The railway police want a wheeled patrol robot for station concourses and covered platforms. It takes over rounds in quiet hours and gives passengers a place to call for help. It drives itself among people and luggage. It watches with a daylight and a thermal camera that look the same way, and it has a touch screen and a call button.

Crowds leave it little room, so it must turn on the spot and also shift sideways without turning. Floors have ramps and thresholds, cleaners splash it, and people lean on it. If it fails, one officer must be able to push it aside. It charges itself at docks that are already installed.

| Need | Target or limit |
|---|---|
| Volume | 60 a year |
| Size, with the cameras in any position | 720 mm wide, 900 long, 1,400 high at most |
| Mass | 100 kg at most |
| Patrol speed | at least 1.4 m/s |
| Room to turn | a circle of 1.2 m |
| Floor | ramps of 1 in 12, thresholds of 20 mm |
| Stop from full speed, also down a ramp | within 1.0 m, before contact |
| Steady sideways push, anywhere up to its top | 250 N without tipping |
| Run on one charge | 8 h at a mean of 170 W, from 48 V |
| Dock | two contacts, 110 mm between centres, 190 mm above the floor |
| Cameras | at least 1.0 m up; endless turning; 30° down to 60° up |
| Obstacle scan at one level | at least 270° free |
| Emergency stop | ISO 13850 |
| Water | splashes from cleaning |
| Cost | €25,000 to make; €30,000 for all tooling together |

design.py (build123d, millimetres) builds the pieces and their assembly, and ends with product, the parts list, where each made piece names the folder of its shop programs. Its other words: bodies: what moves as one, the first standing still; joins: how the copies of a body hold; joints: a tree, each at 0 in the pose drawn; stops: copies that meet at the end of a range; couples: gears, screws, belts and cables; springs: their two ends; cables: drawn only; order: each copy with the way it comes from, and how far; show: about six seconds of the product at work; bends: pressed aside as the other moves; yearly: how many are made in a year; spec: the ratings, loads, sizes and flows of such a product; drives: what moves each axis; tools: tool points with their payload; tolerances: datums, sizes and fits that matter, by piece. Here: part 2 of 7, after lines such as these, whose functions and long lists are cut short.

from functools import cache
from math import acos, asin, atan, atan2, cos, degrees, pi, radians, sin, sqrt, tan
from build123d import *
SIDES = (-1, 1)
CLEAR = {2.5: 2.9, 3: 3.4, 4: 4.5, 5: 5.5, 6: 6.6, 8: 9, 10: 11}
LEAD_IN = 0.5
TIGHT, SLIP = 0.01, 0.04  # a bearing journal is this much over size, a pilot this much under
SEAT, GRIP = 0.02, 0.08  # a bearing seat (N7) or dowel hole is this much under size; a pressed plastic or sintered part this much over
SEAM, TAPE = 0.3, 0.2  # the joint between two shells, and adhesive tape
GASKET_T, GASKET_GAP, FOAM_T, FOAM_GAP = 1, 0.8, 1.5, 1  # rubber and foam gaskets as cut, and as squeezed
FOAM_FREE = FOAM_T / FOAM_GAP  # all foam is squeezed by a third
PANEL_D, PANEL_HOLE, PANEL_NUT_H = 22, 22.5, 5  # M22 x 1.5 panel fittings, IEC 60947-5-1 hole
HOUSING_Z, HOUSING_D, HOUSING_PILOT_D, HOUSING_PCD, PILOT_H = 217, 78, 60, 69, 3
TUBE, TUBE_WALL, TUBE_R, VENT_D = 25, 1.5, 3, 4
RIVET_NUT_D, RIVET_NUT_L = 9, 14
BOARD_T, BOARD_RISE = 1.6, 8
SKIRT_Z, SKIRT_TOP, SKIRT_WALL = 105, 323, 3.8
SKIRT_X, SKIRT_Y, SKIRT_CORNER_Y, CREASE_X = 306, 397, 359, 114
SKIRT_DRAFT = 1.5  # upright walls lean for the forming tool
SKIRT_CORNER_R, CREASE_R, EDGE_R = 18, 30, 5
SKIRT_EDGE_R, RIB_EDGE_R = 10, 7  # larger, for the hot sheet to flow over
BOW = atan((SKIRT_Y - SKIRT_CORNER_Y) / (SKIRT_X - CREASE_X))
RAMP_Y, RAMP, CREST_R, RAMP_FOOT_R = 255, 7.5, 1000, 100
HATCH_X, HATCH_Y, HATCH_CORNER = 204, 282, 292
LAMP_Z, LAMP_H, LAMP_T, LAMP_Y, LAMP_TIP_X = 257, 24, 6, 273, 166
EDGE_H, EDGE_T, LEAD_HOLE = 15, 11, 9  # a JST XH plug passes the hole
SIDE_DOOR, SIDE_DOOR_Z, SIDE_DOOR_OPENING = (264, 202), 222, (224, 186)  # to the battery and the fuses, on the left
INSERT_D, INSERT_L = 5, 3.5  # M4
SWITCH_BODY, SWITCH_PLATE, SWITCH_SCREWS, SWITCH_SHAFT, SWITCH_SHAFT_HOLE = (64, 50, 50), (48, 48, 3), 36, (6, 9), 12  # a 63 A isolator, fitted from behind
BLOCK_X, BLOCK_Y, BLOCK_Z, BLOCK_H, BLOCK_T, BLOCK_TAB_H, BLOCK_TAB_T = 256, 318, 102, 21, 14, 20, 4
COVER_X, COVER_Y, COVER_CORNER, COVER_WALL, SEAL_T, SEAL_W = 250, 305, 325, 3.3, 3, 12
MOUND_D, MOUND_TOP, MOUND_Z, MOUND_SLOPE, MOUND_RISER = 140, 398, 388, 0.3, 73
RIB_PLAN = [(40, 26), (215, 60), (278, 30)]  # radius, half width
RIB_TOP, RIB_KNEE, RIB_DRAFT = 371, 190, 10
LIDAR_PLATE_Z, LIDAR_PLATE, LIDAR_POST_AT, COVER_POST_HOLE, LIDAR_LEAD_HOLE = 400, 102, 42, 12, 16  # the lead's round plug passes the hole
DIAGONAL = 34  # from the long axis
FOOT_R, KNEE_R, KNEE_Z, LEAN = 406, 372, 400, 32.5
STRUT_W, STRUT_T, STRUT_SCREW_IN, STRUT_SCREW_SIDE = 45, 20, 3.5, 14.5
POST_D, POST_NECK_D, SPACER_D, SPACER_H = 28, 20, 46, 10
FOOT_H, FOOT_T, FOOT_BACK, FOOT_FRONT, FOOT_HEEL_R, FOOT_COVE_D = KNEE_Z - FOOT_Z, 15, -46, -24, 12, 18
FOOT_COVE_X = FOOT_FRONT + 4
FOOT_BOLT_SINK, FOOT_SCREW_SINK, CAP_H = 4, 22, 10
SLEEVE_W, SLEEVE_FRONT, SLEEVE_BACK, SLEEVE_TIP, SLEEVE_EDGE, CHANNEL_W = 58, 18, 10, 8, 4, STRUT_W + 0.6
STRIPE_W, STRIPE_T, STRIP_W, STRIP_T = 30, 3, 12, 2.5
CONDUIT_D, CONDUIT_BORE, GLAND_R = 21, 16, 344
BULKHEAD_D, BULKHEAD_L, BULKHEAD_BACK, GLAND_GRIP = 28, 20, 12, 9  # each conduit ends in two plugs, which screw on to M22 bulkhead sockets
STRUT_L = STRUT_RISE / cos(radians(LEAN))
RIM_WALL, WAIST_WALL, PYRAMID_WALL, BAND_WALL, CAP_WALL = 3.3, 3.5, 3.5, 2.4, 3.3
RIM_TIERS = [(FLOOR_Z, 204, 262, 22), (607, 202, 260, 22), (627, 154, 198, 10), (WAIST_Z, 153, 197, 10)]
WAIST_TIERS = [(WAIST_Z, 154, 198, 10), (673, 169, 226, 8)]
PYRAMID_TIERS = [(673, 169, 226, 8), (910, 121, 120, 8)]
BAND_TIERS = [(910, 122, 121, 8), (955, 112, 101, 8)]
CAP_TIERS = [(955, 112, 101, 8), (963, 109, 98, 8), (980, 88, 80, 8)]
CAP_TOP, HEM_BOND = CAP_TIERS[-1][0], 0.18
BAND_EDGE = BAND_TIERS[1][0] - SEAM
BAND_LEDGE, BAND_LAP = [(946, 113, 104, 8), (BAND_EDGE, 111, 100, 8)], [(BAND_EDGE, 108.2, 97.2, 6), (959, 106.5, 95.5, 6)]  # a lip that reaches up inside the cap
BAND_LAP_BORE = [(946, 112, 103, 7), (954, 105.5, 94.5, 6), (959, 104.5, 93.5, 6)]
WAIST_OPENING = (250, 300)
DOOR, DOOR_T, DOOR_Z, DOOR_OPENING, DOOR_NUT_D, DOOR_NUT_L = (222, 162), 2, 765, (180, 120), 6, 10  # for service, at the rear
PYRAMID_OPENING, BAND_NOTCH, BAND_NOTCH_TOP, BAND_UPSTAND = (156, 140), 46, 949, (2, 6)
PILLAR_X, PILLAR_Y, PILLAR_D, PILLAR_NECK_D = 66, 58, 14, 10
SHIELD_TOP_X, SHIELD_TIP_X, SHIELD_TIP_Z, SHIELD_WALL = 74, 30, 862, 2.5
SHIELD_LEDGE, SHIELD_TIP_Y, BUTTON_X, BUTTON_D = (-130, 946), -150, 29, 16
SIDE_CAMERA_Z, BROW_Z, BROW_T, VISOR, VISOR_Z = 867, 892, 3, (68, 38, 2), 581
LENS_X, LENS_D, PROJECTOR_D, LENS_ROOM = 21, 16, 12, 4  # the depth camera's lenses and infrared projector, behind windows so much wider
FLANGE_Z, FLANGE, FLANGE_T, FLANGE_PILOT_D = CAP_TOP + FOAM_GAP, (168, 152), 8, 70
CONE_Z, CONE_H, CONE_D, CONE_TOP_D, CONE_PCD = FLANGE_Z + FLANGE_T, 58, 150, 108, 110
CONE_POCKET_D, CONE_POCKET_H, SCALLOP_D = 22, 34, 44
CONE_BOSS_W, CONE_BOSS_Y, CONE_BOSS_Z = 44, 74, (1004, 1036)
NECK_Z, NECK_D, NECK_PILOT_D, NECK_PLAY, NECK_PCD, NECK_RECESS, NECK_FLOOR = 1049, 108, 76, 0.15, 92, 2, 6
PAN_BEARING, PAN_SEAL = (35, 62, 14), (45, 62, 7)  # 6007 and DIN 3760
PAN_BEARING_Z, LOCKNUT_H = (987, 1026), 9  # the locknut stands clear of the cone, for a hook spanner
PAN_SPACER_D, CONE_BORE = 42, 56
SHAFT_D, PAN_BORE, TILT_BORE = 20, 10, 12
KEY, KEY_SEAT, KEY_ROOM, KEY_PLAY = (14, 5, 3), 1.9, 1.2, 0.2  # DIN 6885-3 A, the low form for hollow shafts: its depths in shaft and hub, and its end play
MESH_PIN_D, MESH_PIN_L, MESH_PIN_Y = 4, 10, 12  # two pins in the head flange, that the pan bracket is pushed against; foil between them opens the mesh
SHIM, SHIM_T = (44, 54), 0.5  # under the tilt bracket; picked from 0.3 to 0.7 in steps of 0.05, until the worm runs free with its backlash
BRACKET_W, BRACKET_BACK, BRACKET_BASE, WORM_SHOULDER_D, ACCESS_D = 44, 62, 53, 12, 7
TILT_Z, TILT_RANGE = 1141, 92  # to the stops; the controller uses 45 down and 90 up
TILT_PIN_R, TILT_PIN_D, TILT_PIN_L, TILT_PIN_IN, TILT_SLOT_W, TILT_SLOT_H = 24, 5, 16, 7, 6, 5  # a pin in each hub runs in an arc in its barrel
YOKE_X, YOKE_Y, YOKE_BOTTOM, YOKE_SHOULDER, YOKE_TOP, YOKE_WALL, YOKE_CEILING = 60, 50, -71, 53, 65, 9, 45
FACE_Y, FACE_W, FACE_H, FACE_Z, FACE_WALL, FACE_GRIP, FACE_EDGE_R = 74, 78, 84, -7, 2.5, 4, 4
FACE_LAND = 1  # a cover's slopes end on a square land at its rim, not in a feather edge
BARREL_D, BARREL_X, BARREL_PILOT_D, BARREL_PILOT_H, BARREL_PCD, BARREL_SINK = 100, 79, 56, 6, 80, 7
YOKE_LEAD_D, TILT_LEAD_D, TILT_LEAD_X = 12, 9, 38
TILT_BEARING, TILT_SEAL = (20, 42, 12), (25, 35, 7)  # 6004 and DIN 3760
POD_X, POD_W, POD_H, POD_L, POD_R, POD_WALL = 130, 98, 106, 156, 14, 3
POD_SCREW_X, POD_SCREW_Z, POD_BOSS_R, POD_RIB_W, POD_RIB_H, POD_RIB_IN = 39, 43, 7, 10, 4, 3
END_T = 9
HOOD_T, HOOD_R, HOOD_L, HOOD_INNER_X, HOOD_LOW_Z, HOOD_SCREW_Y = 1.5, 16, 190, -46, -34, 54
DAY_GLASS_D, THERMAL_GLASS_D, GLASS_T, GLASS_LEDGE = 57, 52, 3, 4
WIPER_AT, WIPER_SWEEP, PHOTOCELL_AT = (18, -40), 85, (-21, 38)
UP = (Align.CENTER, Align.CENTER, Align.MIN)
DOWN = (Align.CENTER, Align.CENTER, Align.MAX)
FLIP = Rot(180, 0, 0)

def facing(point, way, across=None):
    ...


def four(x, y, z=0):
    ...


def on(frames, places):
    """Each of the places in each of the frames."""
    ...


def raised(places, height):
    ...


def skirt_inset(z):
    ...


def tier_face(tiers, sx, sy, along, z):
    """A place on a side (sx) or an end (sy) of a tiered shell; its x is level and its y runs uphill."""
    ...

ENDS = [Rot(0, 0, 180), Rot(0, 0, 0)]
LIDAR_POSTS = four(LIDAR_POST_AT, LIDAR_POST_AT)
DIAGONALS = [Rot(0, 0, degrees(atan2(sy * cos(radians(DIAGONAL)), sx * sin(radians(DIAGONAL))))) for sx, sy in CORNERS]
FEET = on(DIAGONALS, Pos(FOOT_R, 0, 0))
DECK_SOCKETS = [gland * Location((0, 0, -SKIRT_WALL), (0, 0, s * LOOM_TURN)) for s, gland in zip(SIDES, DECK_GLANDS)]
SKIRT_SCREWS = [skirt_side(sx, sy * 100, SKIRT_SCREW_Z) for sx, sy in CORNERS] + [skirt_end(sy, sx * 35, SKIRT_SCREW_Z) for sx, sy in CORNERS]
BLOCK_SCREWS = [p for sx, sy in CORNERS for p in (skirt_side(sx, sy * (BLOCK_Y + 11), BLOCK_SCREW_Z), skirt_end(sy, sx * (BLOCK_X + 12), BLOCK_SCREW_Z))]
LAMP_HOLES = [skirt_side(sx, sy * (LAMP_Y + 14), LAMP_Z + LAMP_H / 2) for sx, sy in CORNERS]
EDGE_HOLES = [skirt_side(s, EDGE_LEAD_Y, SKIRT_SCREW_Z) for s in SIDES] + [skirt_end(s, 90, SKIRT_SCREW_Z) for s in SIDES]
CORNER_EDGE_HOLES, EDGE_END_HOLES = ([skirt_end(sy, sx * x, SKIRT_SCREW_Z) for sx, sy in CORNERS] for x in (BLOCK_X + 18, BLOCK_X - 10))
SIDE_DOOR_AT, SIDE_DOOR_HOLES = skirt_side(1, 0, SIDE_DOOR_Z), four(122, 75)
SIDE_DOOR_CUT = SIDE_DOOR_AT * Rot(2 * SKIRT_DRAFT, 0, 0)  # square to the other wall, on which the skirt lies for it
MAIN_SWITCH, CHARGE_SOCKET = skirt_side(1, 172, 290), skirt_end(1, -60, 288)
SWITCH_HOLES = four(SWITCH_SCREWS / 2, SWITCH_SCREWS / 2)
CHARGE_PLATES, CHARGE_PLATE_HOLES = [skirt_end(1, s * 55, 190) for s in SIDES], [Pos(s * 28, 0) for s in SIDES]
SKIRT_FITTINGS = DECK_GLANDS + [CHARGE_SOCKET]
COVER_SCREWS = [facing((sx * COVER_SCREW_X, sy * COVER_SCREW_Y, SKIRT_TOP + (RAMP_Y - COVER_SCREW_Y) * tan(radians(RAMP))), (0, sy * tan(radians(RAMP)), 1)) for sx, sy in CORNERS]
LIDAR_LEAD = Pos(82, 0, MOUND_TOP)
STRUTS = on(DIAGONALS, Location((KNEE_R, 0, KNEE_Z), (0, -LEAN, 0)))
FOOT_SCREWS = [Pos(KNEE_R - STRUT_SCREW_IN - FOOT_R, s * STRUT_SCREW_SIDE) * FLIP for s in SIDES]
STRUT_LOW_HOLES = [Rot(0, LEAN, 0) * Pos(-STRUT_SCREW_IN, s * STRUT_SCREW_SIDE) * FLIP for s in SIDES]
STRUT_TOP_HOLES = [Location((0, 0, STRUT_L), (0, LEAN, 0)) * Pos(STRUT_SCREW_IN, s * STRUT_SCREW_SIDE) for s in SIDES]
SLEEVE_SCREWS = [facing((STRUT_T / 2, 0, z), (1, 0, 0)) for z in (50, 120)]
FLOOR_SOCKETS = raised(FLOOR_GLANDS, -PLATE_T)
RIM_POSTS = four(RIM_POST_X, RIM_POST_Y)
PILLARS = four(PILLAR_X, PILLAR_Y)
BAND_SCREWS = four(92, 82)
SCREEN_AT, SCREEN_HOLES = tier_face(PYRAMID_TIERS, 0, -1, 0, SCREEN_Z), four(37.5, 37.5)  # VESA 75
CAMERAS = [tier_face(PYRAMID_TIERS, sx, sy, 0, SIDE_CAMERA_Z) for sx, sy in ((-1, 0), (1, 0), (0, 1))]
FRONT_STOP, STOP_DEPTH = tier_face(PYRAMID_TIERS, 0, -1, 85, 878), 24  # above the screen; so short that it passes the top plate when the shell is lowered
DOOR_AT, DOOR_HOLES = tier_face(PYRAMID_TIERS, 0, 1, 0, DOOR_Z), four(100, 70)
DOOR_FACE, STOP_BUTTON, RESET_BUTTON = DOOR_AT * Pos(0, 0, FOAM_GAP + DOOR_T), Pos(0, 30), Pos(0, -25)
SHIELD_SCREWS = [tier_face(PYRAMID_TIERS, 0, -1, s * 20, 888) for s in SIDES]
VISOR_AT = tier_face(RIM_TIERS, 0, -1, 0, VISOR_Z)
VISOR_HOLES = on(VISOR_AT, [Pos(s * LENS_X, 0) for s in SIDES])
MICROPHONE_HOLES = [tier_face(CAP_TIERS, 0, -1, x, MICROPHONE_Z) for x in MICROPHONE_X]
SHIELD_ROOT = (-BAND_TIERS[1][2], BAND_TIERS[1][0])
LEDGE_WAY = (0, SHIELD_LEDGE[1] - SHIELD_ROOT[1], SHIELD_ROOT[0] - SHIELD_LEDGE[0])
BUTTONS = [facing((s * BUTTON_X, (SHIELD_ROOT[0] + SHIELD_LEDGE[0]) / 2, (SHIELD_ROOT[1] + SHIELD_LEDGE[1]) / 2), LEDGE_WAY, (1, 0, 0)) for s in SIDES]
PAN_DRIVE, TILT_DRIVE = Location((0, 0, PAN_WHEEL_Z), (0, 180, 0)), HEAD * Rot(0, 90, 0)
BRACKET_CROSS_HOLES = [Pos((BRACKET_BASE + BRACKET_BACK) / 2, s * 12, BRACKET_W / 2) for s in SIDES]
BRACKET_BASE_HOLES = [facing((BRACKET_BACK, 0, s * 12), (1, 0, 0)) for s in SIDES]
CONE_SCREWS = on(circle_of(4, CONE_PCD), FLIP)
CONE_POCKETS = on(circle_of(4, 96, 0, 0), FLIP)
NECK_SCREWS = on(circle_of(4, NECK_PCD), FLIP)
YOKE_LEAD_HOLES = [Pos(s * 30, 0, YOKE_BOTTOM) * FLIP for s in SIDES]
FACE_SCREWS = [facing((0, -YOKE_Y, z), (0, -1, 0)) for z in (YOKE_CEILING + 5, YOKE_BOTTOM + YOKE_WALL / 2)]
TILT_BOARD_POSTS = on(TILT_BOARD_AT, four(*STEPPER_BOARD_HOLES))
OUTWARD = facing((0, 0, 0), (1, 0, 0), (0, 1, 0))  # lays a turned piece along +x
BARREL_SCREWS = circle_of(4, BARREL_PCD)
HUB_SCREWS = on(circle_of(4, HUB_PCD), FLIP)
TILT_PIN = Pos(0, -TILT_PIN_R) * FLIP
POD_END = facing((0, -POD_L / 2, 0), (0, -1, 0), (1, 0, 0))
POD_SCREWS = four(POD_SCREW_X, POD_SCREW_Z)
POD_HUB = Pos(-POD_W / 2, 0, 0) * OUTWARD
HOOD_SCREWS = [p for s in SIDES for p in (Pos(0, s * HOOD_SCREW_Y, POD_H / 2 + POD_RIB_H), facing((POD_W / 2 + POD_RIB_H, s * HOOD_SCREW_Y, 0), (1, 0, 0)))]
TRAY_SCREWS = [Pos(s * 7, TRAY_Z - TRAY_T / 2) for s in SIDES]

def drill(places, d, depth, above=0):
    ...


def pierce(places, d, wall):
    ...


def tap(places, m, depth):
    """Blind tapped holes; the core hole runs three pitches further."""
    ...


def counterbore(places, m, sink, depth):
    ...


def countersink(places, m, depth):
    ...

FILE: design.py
def keyway(angle=0):
    """Broached right through a hub."""
    with Locations(Rot(0, 0, angle)):
        Box(SHAFT_D / 2 + KEY_ROOM, KEY[1], 3 * SHAFT_D, align=(Align.MIN, Align.CENTER, Align.CENTER), mode=Mode.SUBTRACT)


def turned(points):
    """A turned outline as (radius, z), from (diameter, z) corners; a third number chamfers that corner."""
    corners, out = [Vector(p[0] / 2, p[1]) for p in points], []
    for k, (point, here) in enumerate(zip(points, corners)):
        beside = (corners[k - 1], corners[(k + 1) % len(points)]) if len(point) > 2 else ()
        out += [here + (other - here).normalized() * point[2] for other in beside] or [here]
    return [(v.X, v.Y) for v in out]


def half_section(points):
    with BuildSketch(Plane.XZ) as section:
        Polygon(*turned(points), align=None)
    return section.sketch


def rounded(points, plane=Plane.XY):
    """A polygon of (x, y) corners; a third number rounds that corner."""
    with BuildSketch(plane) as outline:
        corners = [p[:2] for p in points]
        clockwise = sum((b[0] - a[0]) * (b[1] + a[1]) for a, b in zip(corners, corners[1:] + corners[:1])) > 0
        Polygon(*(corners[::-1] if clockwise else corners), align=None)
        for x, y, r in (p for p in points if len(p) > 2):
            fillet(outline.vertices().sort_by_distance((x, y, 0))[0], r)
    return outline.sketch


def hexagon(across_flats, z=0):
    with BuildSketch(Plane.XY.offset(z)) as outline:
        RegularPolygon(across_flats / 2, 6, major_radius=False)
    return outline.sketch


def all_round(quarter):
    """The whole outline of a shape that is symmetric both ways, from its corners between +x and +y."""
    half = quarter + [(-x, y, *r) for x, y, *r in reversed(quarter)]
    return half + [(-x, -y, *r) for x, y, *r in half]


def bent(line, thickness, radius, plane):
    """The section of a bent sheet, from the corners of its middle line and the inner bend radius."""
    points = [Vector(*p) for p in line]
    ways = [(b - a).normalized() for a, b in zip(points, points[1:])]
    faces = {1: [], -1: []}
    for k, point in enumerate(points):
        before, after = ways[max(k - 1, 0)], ways[min(k, len(ways) - 1)]
        left = Vector(0, 0, 1).cross(before + after) * (thickness / 2 / (1 + before.dot(after)))
        turn = before.cross(after).Z
        for side, corners in faces.items():
            corner = point + left * side
            corners.append((corner.X, corner.Y, radius + thickness * (turn * side < 0)) if abs(turn) > 0.01 else (corner.X, corner.Y))
    return rounded(faces[-1] + faces[1][::-1], plane)


def gear_outline(module, teeth, backlash):
    """Involute teeth of 20 degrees, the first of them on +x."""
    pitch = module * teeth / 2
    base, root, tip = pitch * cos(radians(20)), pitch - 1.25 * module, pitch + module
    involute = lambda r: tan(acos(min(base / r, 1))) - acos(min(base / r, 1))
    half = lambda r: (pi * module / 2 - backlash) / (2 * pitch) + involute(pitch) - involute(r)
    polar = lambda r, a: (r * cos(a), r * sin(a))
    flank, edges = (root, (root + tip) / 2, tip), []
    for k in range(teeth):
        a, step = 2 * pi * k / teeth, 2 * pi / teeth
        edges.append(Edge.make_three_point_arc(*(polar(r, a - half(r)) for r in flank)))
        edges.append(Edge.make_line(polar(tip, a - half(tip)), polar(tip, a + half(tip))))
        edges.append(Edge.make_three_point_arc(*(polar(r, a + half(r)) for r in flank[::-1])))
        edges.append(Edge.make_line(polar(root, a + half(root)), polar(root, a + step - half(root))))
    return Face(Wire(edges))


# ---- Chassis covers

def skirt_plan(z, out=0):
    """The skirt's outline at a height, moved out by so much."""
    inset = skirt_inset(z) - out
    corner = (SKIRT_X - inset, SKIRT_CORNER_Y - inset * tan(pi / 4 - BOW / 2), SKIRT_CORNER_R - inset)
    crease = (CREASE_X - inset * tan(BOW / 2), SKIRT_Y - inset, CREASE_R - inset)
    return rounded(all_round([corner, crease]), Plane.XY.offset(z))


def skirt_block(z0, z1, out=0):
    with BuildPart() as block:
        extrude(skirt_plan(z0, out), amount=z1 - z0, taper=SKIRT_DRAFT)
    return block.part


@cache
def arch(out=0):
    """All that lies under the arched deck, moved out by so much."""
    top, foot = SKIRT_TOP + out, RAMP_Y + out * tan(radians(RAMP / 2))
    crest = (0, top + foot * tan(radians(RAMP)), CREST_R + out)
    far = SKIRT_Y + 50
    with BuildPart() as deck:
        extrude(rounded([(far, 0), (far, top), (foot, top, RAMP_FOOT_R - out), crest, (-foot, top, RAMP_FOOT_R - out), (-far, top), (-far, 0)], Plane.YZ), amount=far, both=True)
    return deck.part


def skirt_body(inset=0, edge=SKIRT_Z):
    with BuildPart() as body:
        add(skirt_block(edge, MOUND_Z, -inset))
        add(arch(-inset), mode=Mode.INTERSECT)
        high = [e for e in body.edges() if e.bounding_box().min.Z > SKIRT_TOP - 10 and e.length < 2 * SKIRT_X - 100]
        fillet(high, SKIRT_EDGE_R - inset)
    return body.part


def deck_outline(x, y, corner, r, z=0):
    """A rectangle whose corners are cut square to the struts."""
    s, c = sin(radians(DIAGONAL)), cos(radians(DIAGONAL))
    return rounded(all_round([(x, (corner - x * s) / c, r), ((corner - y * c) / s, y, r)]), Plane.XY.offset(z))


def hatch_outline():
    return deck_outline(HATCH_X, HATCH_Y, HATCH_CORNER, 20)


def make_skirt():
    with BuildPart() as skirt:
        add(skirt_body())
        add(skirt_body(SKIRT_WALL), mode=Mode.SUBTRACT)
        extrude(hatch_outline(), amount=MOUND_Z, mode=Mode.SUBTRACT)
        drill(raised(FEET, SKIRT_TOP), POST_NECK_D + 2, SKIRT_WALL)
        pierce(SKIRT_FITTINGS, PANEL_HOLE, SKIRT_WALL)
        pierce([MAIN_SWITCH], SWITCH_SHAFT_HOLE, SKIRT_WALL)
        pierce(COVER_SCREWS, RIVET_NUT_D, SKIRT_WALL)
        pierce(BLOCK_SCREWS + on(CHARGE_PLATES, CHARGE_PLATE_HOLES) + on(MAIN_SWITCH, SWITCH_HOLES), CLEAR[4], SKIRT_WALL)
        pierce(LAMP_HOLES + EDGE_HOLES + CORNER_EDGE_HOLES + EDGE_END_HOLES, LEAD_HOLE, SKIRT_WALL)
        pierce(SKIRT_SCREWS, INSERT_D, SKIRT_WALL)  # screwed from inside, so that the safety edges stay on
        extrude(SIDE_DOOR_CUT * opening(SIDE_DOOR_OPENING, 10), amount=3 * SKIRT_WALL, both=True, mode=Mode.SUBTRACT)
        pierce(on(SIDE_DOOR_AT, SIDE_DOOR_HOLES), DOOR_NUT_D, SKIRT_WALL)
    return skirt.part


def make_side_door():
    with BuildPart() as door:
        extrude(opening(SIDE_DOOR, 11), amount=DOOR_T)
        drill(raised(SIDE_DOOR_HOLES, DOOR_T), CLEAR[4], DOOR_T)
    return door.part


def make_side_door_gasket():
    with BuildPart() as gasket:
        extrude(opening(SIDE_DOOR, 11), amount=FOAM_T)
        extrude(opening(SIDE_DOOR_OPENING, 10), amount=FOAM_T, mode=Mode.SUBTRACT)
        drill(raised(SIDE_DOOR_HOLES, FOAM_T), DOOR_NUT_D + 4, FOAM_T)
    return gasket.part


def cover_rib(inset):
    """One diagonal rib of the deck cover, along +x: a sharp core, grown by the radius of its edges."""
    below, root, far = 10, RIB_PLAN[0][0], RIB_PLAN[-1][0] + 10
    knee, crest = RIB_TOP - RIB_EDGE_R, MOUND_TOP + 2 - RIB_EDGE_R
    with BuildSketch(Plane.XY.offset(SKIRT_TOP - below)) as plan:
        add(rounded([(r, -w) for r, w in RIB_PLAN] + RIB_PLAN[::-1]))
        offset(amount=below * tan(radians(RIB_DRAFT)) - RIB_EDGE_R / cos(radians(RIB_DRAFT)), kind=Kind.INTERSECTION)
    with BuildPart() as rib:
        extrude(plan.sketch, amount=MOUND_TOP - SKIRT_TOP + below, taper=RIB_DRAFT)
        extrude(rounded([(root, 0), (far, 0), (far, knee), (RIB_KNEE, knee), (root, crest)], Plane.XZ), amount=far, both=True, mode=Mode.INTERSECT)
        offset(amount=RIB_EDGE_R - inset, kind=Kind.ARC)
    return rib.part


def cover_body(inset=0):
    slope, riser = atan(MOUND_SLOPE), radians(MOUND_RISER)
    low, top, r = SKIRT_TOP - 5, MOUND_TOP - inset, MOUND_D / 2 - inset * tan(riser / 2)
    mitre, toward = inset / cos((riser - slope) / 2), (riser + slope) / 2
    foot = (MOUND_D / 2 + (MOUND_TOP - MOUND_Z) / tan(riser) - mitre * sin(toward), MOUND_Z - mitre * cos(toward))
    mound = [(0, low), (foot[0] + (foot[1] - low) / MOUND_SLOPE, low), foot, (r, top, EDGE_R - inset), (0, top)]
    with BuildPart() as body:
        add(arch(SEAL_T + COVER_WALL - inset))
        revolve(rounded(mound, Plane.XZ), Axis.Z)
        for diagonal in DIAGONALS:
            add(diagonal * cover_rib(inset))
    return body.part


def cover_outline(inset=0):
    return deck_outline(COVER_X - inset, COVER_Y - inset, COVER_CORNER - inset, 25 - inset)


def make_deck_cover():
    with BuildPart() as cover:
        add(cover_body())
        add(cover_body(COVER_WALL), mode=Mode.SUBTRACT)
        extrude(cover_outline(), amount=LIDAR_PLATE_Z, mode=Mode.INTERSECT)
        pierce(raised(COVER_SCREWS, SEAL_T + COVER_WALL), 8, COVER_WALL)
        drill(raised(LIDAR_POSTS, MOUND_TOP), COVER_POST_HOLE, 10, above=1)
        drill([LIDAR_LEAD], LIDAR_LEAD_HOLE, 20)
    return cover.part


def make_cover_seal():
    with BuildPart() as seal:
        extrude(cover_outline(2), amount=MOUND_Z)
        extrude(cover_outline(2 + SEAL_W), amount=MOUND_Z, mode=Mode.SUBTRACT)
        add(arch(FOAM_FREE * SEAL_T), mode=Mode.INTERSECT)
        add(arch(), mode=Mode.SUBTRACT)
    return seal.part


LIDAR_GASKET_T = FOAM_FREE * (LIDAR_PLATE_Z - MOUND_TOP)


def make_lidar_gasket():
    with BuildPart() as gasket:
        extrude(opening((LIDAR_PLATE + 2, LIDAR_PLATE + 2), 10), amount=LIDAR_GASKET_T)
        drill(raised(LIDAR_POSTS, LIDAR_GASKET_T), COVER_POST_HOLE, LIDAR_GASKET_T)
    return gasket.part


@cache
def skirt_band(z, height, thickness, edge=0):
    """A band that lies all round on the skirt, with its outer edges rounded."""
    with BuildPart() as band:
        add(skirt_block(z, z + height, thickness))
        if edge:
            levels = band.edges().group_by(Axis.Z)
            fillet(levels[0] + levels[-1], edge)
        add(skirt_block(z - 1, z + height + 1), mode=Mode.SUBTRACT)
    return band.part


def rear_left(x, y, slant=0):
    """The room that a fitting of the rear left corner takes, its inner end slanted."""
    with BuildPart() as room:
        reach = SKIRT_X + 50
        extrude(rounded([(x - slant * LAMP_Z, 0), (reach, 0), (reach, SKIRT_TOP), (x + slant * (SKIRT_TOP - LAMP_Z), SKIRT_TOP)], Plane.XZ.offset(-y)), amount=150, dir=(0, 1, 0))
    return room.part


@cache
def make_lamp_lens():
    with BuildPart() as lens:
        add(skirt_band(LAMP_Z, LAMP_H, LAMP_T, 1.5))
        add(rear_left(LAMP_TIP_X, LAMP_Y, 0.8), mode=Mode.INTERSECT)
        add(skirt_block(LAMP_Z + 5, LAMP_Z + LAMP_H - 5, 3) & rear_left(LAMP_TIP_X + 4, LAMP_Y + 3, 0.8), mode=Mode.SUBTRACT)  # room for the LED strip
    return lens.part


@cache
def make_lamp_strip():
    with BuildPart() as strip:
        add(skirt_band(LAMP_Z + (LAMP_H - STRIP_W) / 2, STRIP_W, STRIP_T))
        add(skirt_block(LAMP_Z, LAMP_Z + LAMP_H, TAPE), mode=Mode.SUBTRACT)
        add(rear_left(LAMP_TIP_X + 28, LAMP_Y + 8), mode=Mode.INTERSECT)
    return strip.part


@cache
def make_corner_block():
    """The plate that carries a corner's safety edge."""
    with BuildPart() as block:
        add(skirt_band(BLOCK_Z, BLOCK_H + BLOCK_TAB_H, BLOCK_TAB_T))
        add(rear_left(BLOCK_X, BLOCK_Y), mode=Mode.INTERSECT)
        pierce(raised(BLOCK_SCREWS[6:], BLOCK_TAB_T), CLEAR[4], BLOCK_TAB_T)
        pierce(raised(CORNER_EDGE_HOLES[3], BLOCK_TAB_T), LEAD_HOLE, BLOCK_TAB_T)
    return block.part


@cache
def make_corner_edge():
    with BuildPart() as edge:
        add(skirt_band(BLOCK_Z, BLOCK_H, BLOCK_T, 9))
        add(skirt_block(BLOCK_Z - 1, BLOCK_Z + BLOCK_H + 1, BLOCK_TAB_T), mode=Mode.SUBTRACT)
        add(rear_left(BLOCK_X, BLOCK_Y), mode=Mode.INTERSECT)
    return edge.part


def other_hand(piece, plane=Plane.YZ):
    with BuildPart() as twin:
        add(mirror(piece, plane, mode=Mode.PRIVATE))
    return twin.part


def make_right_lamp_lens():
    return other_hand(make_lamp_lens())


def make_right_lamp_strip():
    return other_hand(make_lamp_strip())


def make_right_corner_block():
    return other_hand(make_corner_block())


def make_side_edge():
    with BuildPart() as edge:
        add(skirt_band(SKIRT_Z, EDGE_H, EDGE_T, 7))
        with Locations((SKIRT_X, 0, SKIRT_Z)):
            Box(100, 2 * BLOCK_Y - 1, 100, mode=Mode.INTERSECT)
    return edge.part


def make_end_edge():
    with BuildPart() as edge:
        add(skirt_band(SKIRT_Z, EDGE_H, EDGE_T, 7))
        with Locations((0, SKIRT_Y, SKIRT_Z)):
            Box(2 * BLOCK_X - 1, 100, 100, mode=Mode.INTERSECT)
    return edge.part


# ---- Struts

def foot_outline():
    with BuildSketch() as outline:
        Rectangle(-FOOT_BACK, STRUT_W, align=(Align.MAX, Align.CENTER))
        Circle(STRUT_W / 2)
    return outline.sketch


def foot_cheek():
    """The plan of the foot's upright part, with the cove in its outer face."""
    with BuildSketch() as outline:
        with Locations((FOOT_BACK, 0)):
            Rectangle(FOOT_FRONT - FOOT_BACK, STRUT_W, align=(Align.MIN, Align.CENTER))
        with Locations((FOOT_COVE_X, 0)):
            Circle(FOOT_COVE_D / 2, mode=Mode.SUBTRACT)
    return outline.sketch


def make_strut_foot():
    with BuildPart() as foot:
        extrude(foot_outline(), amount=FOOT_T)
        extrude(foot_cheek(), amount=FOOT_H)
        fillet(foot.edges().filter_by(Axis.Y).group_by(Axis.Z)[0].sort_by(Axis.X)[0], FOOT_HEEL_R)
        counterbore([Pos(0, 0, FOOT_T)], 10, FOOT_BOLT_SINK, FOOT_T)  # under the cap
        counterbore(FOOT_SCREWS, 6, FOOT_SCREW_SINK, FOOT_H)
    return foot.part


def make_strut():
    mitre = STRUT_T / 2 * tan(radians(LEAN))
    side = [(-STRUT_T / 2, mitre), (STRUT_T / 2, -mitre), (STRUT_T / 2, STRUT_L - mitre), (-STRUT_T / 2, STRUT_L + mitre)]
    with BuildPart() as strut:
        extrude(rounded(side, Plane.XZ), amount=STRUT_W / 2, both=True)
        tap(STRUT_LOW_HOLES + STRUT_TOP_HOLES, 6, 13)
        tap(SLEEVE_SCREWS, 3, 7)
    return strut.part


def tongue(width, start, end, x):
    """A strip with a round lower end, lying on a strut's outer side."""
    with BuildSketch(Plane.YZ.offset(x)) as outline:
        with Locations((0, start + width / 2)):
            Circle(width / 2)
            Rectangle(width, end - start - width / 2, align=(Align.CENTER, Align.MIN))
    return outline.sketch


STRIPE_START = (SLEEVE_W - STRIPE_W) / 2 - SLEEVE_TIP
SLEEVE_END, STRIPE_END = STRUT_L - 0.5, STRUT_L - SLEEVE_FRONT * tan(radians(LEAN)) - 1
SLEEVE_SEATS = raised(SLEEVE_SCREWS, SLEEVE_FRONT - STRIPE_T - STRIP_T - STRUT_T / 2)


def diffuser_seat():
    return tongue(STRIPE_W + 0.6, STRIPE_START - 0.3, STRUT_L + 20, SLEEVE_FRONT)


def strip_groove():
    return tongue(STRIP_W + 2, STRIPE_START + 8, STRUT_L + 20, SLEEVE_FRONT)


def make_strut_sleeve():
    with BuildPart() as sleeve:
        extrude(tongue(SLEEVE_W, -SLEEVE_TIP, STRUT_L + 20, -SLEEVE_BACK), amount=SLEEVE_BACK + SLEEVE_FRONT)
        chamfer(sleeve.faces().sort_by(Axis.X)[-1].edges().sort_by(Axis.Z)[:-1], SLEEVE_EDGE)
        with Locations((STRUT_T / 2, 0, STRUT_L / 2)):
            Box(2 * STRUT_T, CHANNEL_W, 2 * STRUT_L, align=(Align.MAX, Align.CENTER, Align.CENTER), mode=Mode.SUBTRACT)
        extrude(diffuser_seat(), amount=-STRIPE_T, mode=Mode.SUBTRACT)
        extrude(strip_groove(), amount=-STRIPE_T - STRIP_T, mode=Mode.SUBTRACT)
        countersink(SLEEVE_SEATS, 3, 4)  # under the LED strip
        split(bisect_by=Plane((0, 0, SLEEVE_END), z_dir=(sin(radians(LEAN)), 0, cos(radians(LEAN)))), keep=Keep.BOTTOM)
    return sleeve.part


def make_strut_diffuser():
    with BuildPart() as diffuser:
        extrude(tongue(STRIPE_W, STRIPE_START, STRIPE_END, SLEEVE_FRONT), amount=-STRIPE_T)
    return diffuser.part


def make_strut_strip():
    with BuildPart() as strip:
        extrude(tongue(STRIP_W, STRIPE_START + 10, STRIPE_END - 14, SLEEVE_FRONT - STRIPE_T - STRIP_T), amount=STRIP_T - 0.5)
    return strip.part


SPACER = [(CLEAR[10], 0), (POST_NECK_D + 1, 0), (POST_NECK_D + 1, SEAM / 2), (SPACER_D, SEAM / 2, 1), (SPACER_D, SPACER_H, 1), (CLEAR[10], SPACER_H)]
CAP_SOCKET, CAP_MAGNET = (16.5, 10 - FOOT_BOLT_SINK), (12, 2)  # a magnet holds the cap on the head of the M10 bolt
MAGNET_POCKET = (CAP_MAGNET[0] + 0.1, CAP_SOCKET[1] + CAP_MAGNET[1])
FOOT_CAP = [(0, CAP_H), (0, MAGNET_POCKET[1]), MAGNET_POCKET, (MAGNET_POCKET[0], CAP_SOCKET[1]), CAP_SOCKET, (CAP_SOCKET[0], 0, LEAD_IN), (STRUT_W, 0), (STRUT_W, CAP_H, 3)]


def make_foot_spacer():
    with BuildPart() as spacer:
        revolve(half_section(SPACER), Axis.Z)
    return spacer.part


def make_foot_cap():
    with BuildPart() as cap:
        revolve(half_section(FOOT_CAP), Axis.Z)
    return cap.part


GLAND_H, GLAND_FLOOR, CONDUIT_BEND = 16, 6, 27
DECK_PLUGS, FLOOR_PLUGS = raised(DECK_SOCKETS, BULKHEAD_L), raised(FLOOR_SOCKETS, BULKHEAD_L)


def conduit_way(side):
    """Corners of a conduit's run: up beside a rear strut, over, down and up again into the body."""
    first, last = DECK_PLUGS[1].position, FLOOR_PLUGS[1].position
    points = [(first.X, first.Y, first.Z + GLAND_FLOOR), (first.X, first.Y, 392), (140, 228, 514), (last.X, last.Y, 440), (last.X, last.Y, last.Z - GLAND_FLOOR)]
    return [Vector(side * x, y, z) for x, y, z in points]


def conduit_path(side):
    corners, edges = conduit_way(side), []
    start = corners[0]
    for a, b, c in zip(corners, corners[1:], corners[2:]):
        before, after = (b - a).normalized(), (c - b).normalized()
        reach = CONDUIT_BEND * tan(acos(before.dot(after)) / 2)
        edges += [Edge.make_line(start, b - before * reach), Edge.make_tangent_arc(b - before * reach, before, b + after * reach)]
        start = b + after * reach
    return Wire([*edges, Edge.make_line(start, corners[-1])])


def make_conduit(side=1):
    path = conduit_path(side)
    with BuildPart() as conduit:
        with BuildSketch(Plane(path @ 0, z_dir=(0, 0, 1))):
            Circle(CONDUIT_D / 2)
            Circle(CONDUIT_BORE / 2, mode=Mode.SUBTRACT)
        sweep(path=path)
    return conduit.part


TIE_AT, TIE_W, TIE_T, TIE_PAD = 0.4, 7, 1.5, (19, 19, 3)


@cache
def make_conduit_tie():
    """A cable tie round the left conduit, on a self-adhesive mount on its strut."""
    low, high = conduit_way(1)[1:3]
    loop = facing(low + (high - low) * TIE_AT, high - low)
    x, y, z = (STRUTS[3].inverse() * loop).position
    with BuildPart() as tie:
        with Locations(STRUTS[3] * facing((-STRUT_T / 2, y, z), (-1, 0, 0), (0, 1, 0))):
            Box(*TIE_PAD, align=UP)
            Box(TIE_W, TIE_W, -x - STRUT_T / 2, align=UP)
        with Locations(loop):
            Cylinder(CONDUIT_D / 2 + TIE_T, TIE_W)
            Cylinder(CONDUIT_D / 2, 4 * TIE_W, mode=Mode.SUBTRACT)
    return tie.part

# ---- Body shells

def inner_tiers(tiers, wall, closed):
    """The tiers of a shell's inside; closed is 1 if the top is shut, -1 if the bottom is, 0 if both are open."""
    rows = []
    for k, (z, x, y, corner) in enumerate(tiers):
        moves = []
        for i in (1, 2):
            leans = [atan2(a[i] - b[i], b[0] - a[0]) for a, b in zip(tiers, tiers[1:])]
            below = leans[k - 1] if k else -pi / 2 if closed < 0 else None
            above = leans[k] if k < len(leans) else pi / 2 if closed > 0 else None
            if below is None or above is None:
                moves.append((wall / cos(above if below is None else below), 0))
            else:
                mitre = wall / cos((above - below) / 2)
                moves.append((mitre * cos((above + below) / 2), mitre * sin((above + below) / 2)))
        rows.append((z - (moves[0][1] + moves[1][1]) / 2, x - moves[0][0], y - moves[1][0], corner - (2 - sqrt(2)) * wall))
    return rows


def tiered(tiers, wall=0, closed=1):
    """A body of flat facets with rounded outer edges; with a wall, the room inside it."""
    rows = inner_tiers(tiers, wall, closed) if wall else tiers
    lean = lambda a, b: (a[1] - b[1]) / (b[0] - a[0])
    sharp = [b[0] for a, b, c in zip(rows, rows[1:], rows[2:]) if lean(b, c) < lean(a, b)]
    sharp += [rows[0][0]] * (closed >= 0) + [rows[-1][0]] * (closed <= 0)
    with BuildPart() as body:
        add(facets(rows))
        fillet([e for e in body.edges() if all(abs(e.center().Z - z) > 0.01 for z in sharp)], EDGE_R - wall)
    return body.part


def opening(size, r=20):
    with BuildSketch() as outline:
        RectangleRounded(*size, r)
    return outline.sketch


def make_rim():
    with BuildPart() as rim:
        add(tiered(RIM_TIERS))
        add(tiered(RIM_TIERS, RIM_WALL), mode=Mode.SUBTRACT)
        extrude(opening(WAIST_OPENING), amount=TILT_Z, mode=Mode.SUBTRACT)
        drill(raised(RIM_POSTS, RIM_TIERS[-1][0]), CLEAR[6], RIM_WALL)
        pierce(VISOR_HOLES, LENS_D + LENS_ROOM, RIM_WALL)
        pierce([VISOR_AT], PROJECTOR_D + LENS_ROOM, RIM_WALL)
    return rim.part


def make_waist():
    with BuildPart() as waist:
        add(tiered(WAIST_TIERS, closed=-1))
        add(tiered(WAIST_TIERS, WAIST_WALL, -1), mode=Mode.SUBTRACT)
        Box(2 * WAIST_TIERS[1][1] - 1.5, 2 * WAIST_TIERS[1][2] - 3, WAIST_TIERS[1][0] - HEM_BOND, align=UP, mode=Mode.INTERSECT)  # its edge is trimmed blunt
        extrude(opening(WAIST_OPENING), amount=TILT_Z, mode=Mode.SUBTRACT)
        drill(raised(RIM_POSTS, WAIST_TIERS[0][0] + WAIST_WALL), CLEAR[6], WAIST_WALL)
    return waist.part


def make_pyramid():
    with BuildPart() as pyramid:
        add(tiered(PYRAMID_TIERS))
        add(tiered(PYRAMID_TIERS, PYRAMID_WALL), mode=Mode.SUBTRACT)
        extrude(opening(PYRAMID_OPENING, 8), amount=TILT_Z, mode=Mode.SUBTRACT)
        extrude(DOOR_AT * Pos(0, 0, 1) * opening(DOOR_OPENING), amount=-PYRAMID_WALL - 2, mode=Mode.SUBTRACT)
        pierce(on(DOOR_AT, DOOR_HOLES), DOOR_NUT_D, PYRAMID_WALL)
        drill(raised(BAND_SCREWS, PYRAMID_TIERS[1][0]), CLEAR[4], PYRAMID_WALL)
        pierce(CAMERAS + [SCREEN_AT, FRONT_STOP], PANEL_HOLE, PYRAMID_WALL)
        pierce(on(SCREEN_AT, SCREEN_HOLES), CLEAR[4], PYRAMID_WALL)
        pierce(SHIELD_SCREWS, CLEAR[3], PYRAMID_WALL)
    return pyramid.part


def make_door():
    with BuildPart() as door:
        extrude(opening(DOOR, 11), amount=DOOR_T)
        drill(raised(DOOR_HOLES, DOOR_T), CLEAR[4], DOOR_T)
        drill(raised(STOP_BUTTON, DOOR_T), PANEL_HOLE, DOOR_T)
        drill(raised(RESET_BUTTON, DOOR_T), BUTTON_D + 0.3, DOOR_T)
    return door.part


def make_door_gasket():
    with BuildPart() as gasket:
        extrude(opening((DOOR[0] - 2, DOOR[1] - 2), 10), amount=FOAM_T)
        extrude(opening((DOOR_OPENING[0] + 10, DOOR_OPENING[1] + 10), 25), amount=FOAM_T, mode=Mode.SUBTRACT)
        drill(raised(DOOR_HOLES, FOAM_T), DOOR_NUT_D + 4, FOAM_T)
    return gasket.part


def facets(tiers):
    with BuildPart() as body:
        loft([rounded(all_round([(x, y - c), (x - c, y)]), Plane.XY.offset(z)) for z, x, y, c in tiers], ruled=True)
    return body.part


@cache
def make_band_lens():
    """The left half of the light band."""
    z, (kerb, kerb_h) = BAND_TIERS[0][0], BAND_UPSTAND
    with BuildPart() as lens:
        add(tiered(BAND_TIERS, closed=0))
        add(tiered(BAND_TIERS, BAND_WALL, 0) & Box(400, 400, 100, align=UP, mode=Mode.PRIVATE).moved(Pos(0, 0, z + BAND_WALL)), mode=Mode.SUBTRACT)
        split(bisect_by=Plane.XY.offset(BAND_EDGE), keep=Keep.BOTTOM)
        add(facets(BAND_LEDGE) + facets(BAND_LAP) - facets(BAND_LAP_BORE))
        extrude(Pos(0, 0, z) * opening([size + 2 * kerb for size in PYRAMID_OPENING], 8 + kerb), amount=BAND_WALL + kerb_h)  # keeps water from the opening
        extrude(opening(PYRAMID_OPENING, 8), amount=TILT_Z, mode=Mode.SUBTRACT)
        with Locations((0, -BAND_TIERS[0][2], z + BAND_WALL)):
            Box(2 * BAND_NOTCH, 60, BAND_NOTCH_TOP - z - BAND_WALL, align=UP, mode=Mode.SUBTRACT)  # for the buttons, and a drain behind the shield
        split(bisect_by=Plane.YZ.offset(SEAM / 2))
        drill(raised(BAND_SCREWS[1::2], z + BAND_WALL), CLEAR[4], BAND_WALL)
    return lens.part


def make_right_band_lens():
    return other_hand(make_band_lens())


def cap_opening():
    """The way in for the pan drive."""
    return rounded(all_round([(68, 38, 5), (57, 38, 4), (57, 66, 5)]))


def make_top_cap():
    with BuildPart() as cap:
        add(tiered(CAP_TIERS))
        add(tiered(CAP_TIERS, CAP_WALL), mode=Mode.SUBTRACT)
        extrude(cap_opening(), amount=TILT_Z, mode=Mode.SUBTRACT)
        drill(raised(PILLARS, CAP_TOP), PILLAR_NECK_D + 1, CAP_WALL)
        pierce(MICROPHONE_HOLES, 3, CAP_WALL)
    return cap.part


FLANGE_FOAM_T = 2  # the formed cap's top is 0.3 thinner than its mean wall, so that this foam too is squeezed by a third


def make_flange_gasket():
    with BuildPart() as gasket:
        extrude(opening(FLANGE, 12), amount=FLANGE_FOAM_T)
        extrude(cap_opening(), amount=FLANGE_FOAM_T, mode=Mode.SUBTRACT)
        drill(raised(PILLARS, FLANGE_FOAM_T), PILLAR_NECK_D, FLANGE_FOAM_T)
    return gasket.part


def make_screen_gasket():
    with BuildPart() as gasket:
        extrude(opening((100, 100), 10), amount=GASKET_T)
        drill([Pos(0, 0, GASKET_T)], PANEL_HOLE, GASKET_T)
        drill(raised(SCREEN_HOLES, GASKET_T), CLEAR[4], GASKET_T)
    return gasket.part


def shield_body(inset=0):
    """The wedge of the alarm shield; with an inset, the room inside it."""
    root_y, root_z = SHIELD_ROOT
    side = [(root_y + 30, root_z + 30 * LEDGE_WAY[1] / -LEDGE_WAY[2]), SHIELD_LEDGE, (SHIELD_TIP_Y, SHIELD_TIP_Z - 1), (root_y + 30, SHIELD_TIP_Z - 1)]
    front = [(SHIELD_TOP_X + 3, root_z + 10), (-SHIELD_TOP_X - 3, root_z + 10), (-SHIELD_TIP_X, SHIELD_TIP_Z, 24), (SHIELD_TIP_X, SHIELD_TIP_Z, 24)]
    with BuildPart() as body:
        for points, plane, mode in ((side, Plane.YZ, Mode.ADD), (front, Plane.XZ, Mode.INTERSECT)):
            with BuildSketch(plane):
                add(rounded(points))
                if inset:
                    offset(amount=-inset, kind=Kind.INTERSECTION)
            extrude(amount=200, both=True, mode=mode)
    return body.part


def make_shield():
    with BuildPart() as shield:
        add(shield_body())
        face = shield.faces().sort_by(lambda f: f.normal_at().Y)[0]
        fillet(face.edges(), 3)
        add(shield_body(SHIELD_WALL), mode=Mode.SUBTRACT)
        with Locations(*SHIELD_SCREWS):
            Cylinder(4.5, 11, align=UP)  # screw bosses
        add(shield_body(), mode=Mode.INTERSECT)
        # its back follows the pyramid, and stands clear of the light band
        foot, head, band = PYRAMID_TIERS[0], PYRAMID_TIERS[1], BAND_TIERS[0]
        step, root_y = head[0] - 1, SHIELD_ROOT[0] - 0.3
        back = [(-foot[2], foot[0]), (tier_face(PYRAMID_TIERS, 0, -1, 0, step).position.Y, step), (-band[2] - 0.8, step), (root_y, SHIELD_ROOT[1]), (root_y, FLANGE_Z), (0, FLANGE_Z), (0, foot[0])]
        extrude(rounded(back, Plane.YZ), amount=200, both=True, mode=Mode.SUBTRACT)
        drill(on(SHIELD_SCREWS, FLIP), 2.3, 8)
        drill(BUTTONS, BUTTON_D + 0.3, 8, above=1)
    return shield.part


def make_visor():
    with BuildPart() as visor:
        extrude(opening(VISOR[:2], 6), amount=VISOR[2])
    return visor.part


def make_brow():
    with BuildPart() as brow:
        extrude(rounded([(-26, -3), (26, -3), (20, 4, 6), (-20, 4, 6)]), amount=BROW_T)
    return brow.part


# ---- Head

def make_head_flange():
    with BuildPart() as flange:
        extrude(opening(FLANGE, 12), amount=FLANGE_T)
        drill([Pos(0, 0, FLANGE_T)], FLANGE_PILOT_D, FLANGE_T)
        drill(MESH_PINS, MESH_PIN_D - SEAT, MESH_PIN_L / 2 + 0.5)
        drill(MESH_PINS, MESH_PIN_D - 0.25, MESH_PIN_L / 2 + 1.5)
        drill(raised(PILLARS, FLANGE_T), CLEAR[6], FLANGE_T)
        countersink(CONE_SCREWS, 5, FLANGE_T)
        drill(FLANGE_DRIVE_HOLES, 4, FLANGE_T)
    return flange.part


FLANGE_DRIVE_HOLES = on(Pos(0, 0, -FLANGE_Z) * PAN_DRIVE, raised(BRACKET_CROSS_HOLES, -BRACKET_W))
MESH_PINS = on(Pos(0, 0, -FLANGE_Z) * PAN_DRIVE, [Pos(BRACKET_BASE - MESH_PIN_D / 2, s * MESH_PIN_Y, -BRACKET_W / 2) for s in SIDES])
CONE_SEATS = (PAN_BEARING_Z[0] + PAN_BEARING[2] - CONE_Z, PAN_BEARING_Z[1] - CONE_Z)
CONE = [(PAN_BEARING[1] - SEAT, -PILOT_H, LEAD_IN), (FLANGE_PILOT_D - SLIP, -PILOT_H, LEAD_IN), (FLANGE_PILOT_D - SLIP, 0), (CONE_D, 0), (CONE_D, 8), (CONE_TOP_D, CONE_H),
        (PAN_BEARING[1] - SEAT, CONE_H, 1), (PAN_BEARING[1] - SEAT, CONE_SEATS[1]), (CONE_BORE, CONE_SEATS[1]), (CONE_BORE, CONE_SEATS[0]), (PAN_BEARING[1] - SEAT, CONE_SEATS[0])]


def make_pan_cone():
    with BuildPart() as cone:
        revolve(half_section(CONE), Axis.Z)
        tap(CONE_SCREWS, 5, 11)
        drill(CONE_POCKETS, CONE_POCKET_D, CONE_POCKET_H)  # lightening
        drill(raised(PILLARS, CONE_H), SCALLOP_D, CONE_H)
    return cone.part


def make_cone_boss():
    """The connector boss at the back of the cone; a piece of its own, so that the cone can be turned."""
    low, high = (z - CONE_Z for z in CONE_BOSS_Z)
    with BuildPart() as boss:
        extrude(rounded([(CONE_TOP_D / 2 - 5, low), (CONE_BOSS_Y, low, 2), (CONE_BOSS_Y - 4, high, 4), (CONE_TOP_D / 2 - 5, high)], Plane.YZ), amount=CONE_BOSS_W / 2, both=True)
        revolve(half_section([(0, 0), *CONE[3:6], (0, CONE_H)]), Axis.Z, mode=Mode.SUBTRACT)
    return boss.part


def yoke_outline(inset=0):
    """The head's middle block, seen from the front."""
    x, bottom, shoulder = YOKE_X - inset, YOKE_BOTTOM + inset, YOKE_SHOULDER - inset * 0.7
    with BuildSketch() as outline:
        with BuildLine():
            Polyline((x, shoulder), (x, bottom), (-x, bottom), (-x, shoulder))
            ThreePointArc((-x, shoulder), (0, YOKE_TOP - inset), (x, shoulder))
        make_face()
        fillet(outline.vertices().group_by(Axis.Y)[0], 18 - inset)
        fillet(outline.vertices().filter_by(lambda v: abs(v.X) > 1 and v.Y > 0), 5 - inset)
    return outline.sketch


def yoke_window():
    x, bottom = YOKE_X - YOKE_WALL, -BRACKET_BACK - SHIM_T
    return rounded([(x, bottom, 10), (x, YOKE_CEILING, 10), (-x, YOKE_CEILING, 10), (-x, bottom, 10)])


YOKE_UNDERSIDE = Pos(0, 0, YOKE_BOTTOM)
YOKE_SIDES = on(ENDS, Pos(YOKE_X, 0, 0) * OUTWARD)
YOKE_DRIVE_HOLES = on(Rot(0, 90, 0), raised(BRACKET_BASE_HOLES, YOKE_WALL))


def make_yoke():
    with BuildPart() as yoke:
        extrude(Plane.XZ * yoke_outline(), amount=YOKE_Y, both=True)
        extrude(Plane.XZ * yoke_window(), amount=YOKE_Y, both=True, mode=Mode.SUBTRACT)
        drill(YOKE_SIDES, BARREL_PILOT_D, YOKE_WALL + 1)
        drill(on(YOKE_SIDES, BARREL_SCREWS), 4, YOKE_WALL + 1)
        drill([YOKE_UNDERSIDE * FLIP], NECK_PILOT_D, NECK_RECESS)
        drill(on(YOKE_UNDERSIDE, NECK_SCREWS), 5, YOKE_WALL)
        drill(YOKE_LEAD_HOLES, YOKE_LEAD_D, YOKE_WALL)
        drill(YOKE_DRIVE_HOLES, CLEAR[4], YOKE_WALL)
        tap(on(ENDS, FACE_SCREWS), 3, 8)
    return yoke.part


def face_body(inset=0):
    with BuildPart() as body:
        x, top, bottom = FACE_W / 2 - inset / 2, FACE_Z + FACE_H / 2 - inset / 2, FACE_Z - FACE_H / 2 + inset / 2
        with BuildSketch(Plane.XZ.offset(FACE_Y - inset), mode=Mode.PRIVATE) as front:
            with BuildLine():
                Polyline((x, top), (x, bottom), (-x, bottom), (-x, top))
                ThreePointArc((-x, top), (0, top + 1), (x, top))
            make_face()
            fillet(front.vertices().filter_by(lambda v: abs(v.X) > 1), 5)
        rim = Plane.XZ.offset(YOKE_Y + FOAM_GAP + FACE_LAND) * yoke_outline(inset * 1.35)
        loft([rim, front.sketch], ruled=True)
        extrude(rim, amount=FACE_LAND, dir=(0, 1, 0))
    return body.part


def make_head_cover():
    with BuildPart() as cover:
        add(face_body())
        fillet(cover.faces().sort_by(Axis.Y)[0].edges(), FACE_EDGE_R)
        add(face_body(FACE_WALL), mode=Mode.SUBTRACT)
        with Locations(*FACE_SCREWS):
            Cylinder(5.5, FACE_Y - YOKE_Y, align=UP)
        with Locations(*TILT_BOARD_POSTS):
            Cylinder(3.5, BOARD_RISE + 1, align=DOWN)  # bosses for the board
        add(face_body(), mode=Mode.INTERSECT)
        counterbore(raised(FACE_SCREWS, FACE_Y - YOKE_Y), 3, FACE_Y - YOKE_Y - FACE_GRIP, FACE_Y - YOKE_Y)
        drill(TILT_BOARD_POSTS, 2.3, BOARD_RISE + 0.5)
    return cover.part


def make_head_gasket():
    with BuildPart() as gasket:
        extrude(yoke_outline(), amount=FOAM_T)
        extrude(yoke_window(), amount=FOAM_T, mode=Mode.SUBTRACT)
        drill([Pos(0, screw.position.Z, FOAM_T) for screw in FACE_SCREWS], CLEAR[3], FOAM_T)
    return gasket.part


BARREL_H = BARREL_X - YOKE_X
BARREL_SEAT, BARREL_SEAL = TILT_BEARING[2] - BARREL_PILOT_H, BARREL_H - TILT_SEAL[2]
BARREL = [(TILT_BEARING[1] - SEAT, -BARREL_PILOT_H, LEAD_IN), (BARREL_PILOT_D - SLIP, -BARREL_PILOT_H, LEAD_IN), (BARREL_PILOT_D - SLIP, 0), (BARREL_D, 0), (BARREL_D, BARREL_H, 2),
          (TILT_SEAL[1], BARREL_H, 1), (TILT_SEAL[1], BARREL_SEAL), (30, BARREL_SEAL), (30, BARREL_SEAT + 2), (37, BARREL_SEAT + 2), (37, BARREL_SEAT), (TILT_BEARING[1] - SEAT, BARREL_SEAT)]


def tilt_slot():
    """The stop pin's way in a barrel's face."""
    end = radians(TILT_RANGE) - (TILT_SLOT_W - TILT_PIN_D) / 2 / TILT_PIN_R
    with BuildSketch(Plane.XY.offset(BARREL_H)) as slot:
        SlotArc(Edge.make_three_point_arc(*((TILT_PIN_R * sin(a), -TILT_PIN_R * cos(a)) for a in (-end, 0, end))), TILT_SLOT_W)
    return slot.sketch


def make_barrel():
    with BuildPart() as barrel:
        revolve(half_section(BARREL), Axis.Z)
        extrude(tilt_slot(), amount=TILT_SLOT_H, dir=(0, 0, -1), mode=Mode.SUBTRACT)
        counterbore(raised(BARREL_SCREWS, BARREL_H), 4, BARREL_SINK, BARREL_H)
    return barrel.part


def pod_outline():
    return opening((POD_W, POD_H), POD_R)


def pod_room():
    with BuildSketch() as room:
        RectangleRounded(POD_W - 2 * POD_WALL, POD_H - 2 * POD_WALL, 1)
        with Locations(*four(POD_W / 2, POD_H / 2)):
            RectangleRounded(POD_W - 2 * (POD_SCREW_X - POD_BOSS_R), POD_H - 2 * (POD_SCREW_Z - POD_BOSS_R), POD_BOSS_R, mode=Mode.SUBTRACT)
    return room.sketch


def pod_section():
    """The extruded section of a camera housing, with the two ribs that carry its hood."""
    with BuildSketch() as section:
        add(pod_outline())
        add(pod_room(), mode=Mode.SUBTRACT)
        depth = POD_RIB_H + POD_WALL + POD_RIB_IN  # they go on inside, so that the screws' holes stay blind
        with Locations((0, POD_H / 2 + POD_RIB_H - depth / 2)):
            RectangleRounded(POD_RIB_W, depth, 1)
        with Locations((POD_W / 2 + POD_RIB_H - depth / 2, 0)):
            RectangleRounded(depth, POD_RIB_W, 1)
    return section.sketch


POD_END_HOLES = on(on(ENDS, POD_END), POD_SCREWS)


def make_pod():
    with BuildPart() as pod:
        extrude(Plane.XZ * pod_section(), amount=POD_L / 2, both=True)
        tap(POD_END_HOLES, 4, 13)
        drill([POD_HUB * FLIP], TILT_SEAL[0], POD_WALL)
        countersink(on(POD_HUB, HUB_SCREWS), 3, POD_WALL)
        drill([POD_HUB * TILT_PIN], TILT_PIN_D + 0.2, POD_WALL)
        tap(HOOD_SCREWS, 3, 5.5)
    return pod.part


def make_pod_gasket():
    with BuildPart() as gasket:
        extrude(pod_outline(), amount=GASKET_T)
        extrude(pod_room(), amount=GASKET_T, mode=Mode.SUBTRACT)
        drill(raised(POD_SCREWS, GASKET_T), CLEAR[4], GASKET_T)
    return gasket.part


END_EDGE, END_SINK = 2, 4.5


def end_plate(glass_d=0):
    with BuildPart() as plate:
        extrude(pod_outline(), amount=END_T)
        chamfer(plate.edges().group_by(Axis.Z)[-1], END_EDGE)
        counterbore(raised(POD_SCREWS, END_T), 4, END_SINK, END_T)
        if glass_d:
            drill([Pos(0, 0, END_T)], glass_d + 1, GLASS_T)
            drill([Pos(0, 0, END_T)], glass_d - 2 * GLASS_LEDGE, END_T)
    return plate.part


def make_day_plate():
    with BuildPart() as plate:
        add(end_plate(DAY_GLASS_D))
        drill([Pos(*WIPER_AT, END_T)], 10, END_T)
    return plate.part


def make_thermal_plate():
    with BuildPart() as plate:
        add(end_plate(THERMAL_GLASS_D))
        drill([Pos(*PHOTOCELL_AT, END_T)], 5, END_T)
    return plate.part


def make_rear_plate():
    with BuildPart() as plate:
        add(end_plate())
        counterbore(raised(TRAY_SCREWS, END_T), 4, END_SINK, END_T)
    return plate.part


def make_hood():
    x, z = POD_W / 2 + POD_RIB_H + HOOD_T / 2, POD_H / 2 + POD_RIB_H + HOOD_T / 2
    with BuildPart() as hood:
        extrude(bent([(HOOD_INNER_X, z), (x, z), (x, HOOD_LOW_Z)], HOOD_T, HOOD_R, Plane.XZ), amount=HOOD_L / 2, both=True)
        fillet(hood.edges().filter_by(Axis.Z).group_by(Axis.X)[0], 6)
        fillet(hood.edges().filter_by(Axis.X).group_by(Axis.Z)[0], 14)
        drill(raised(HOOD_SCREWS, HOOD_T), CLEAR[3], HOOD_T)
    return hood.part


# ---- Frame

def square_tube(length):
    with BuildPart() as tube:
        with BuildSketch(Plane.YZ):
            RectangleRounded(TUBE, TUBE, TUBE_R)
            RectangleRounded(TUBE - 2 * TUBE_WALL, TUBE - 2 * TUBE_WALL, TUBE_R - TUBE_WALL, mode=Mode.SUBTRACT)
        extrude(amount=length / 2, both=True)
    return tube.part
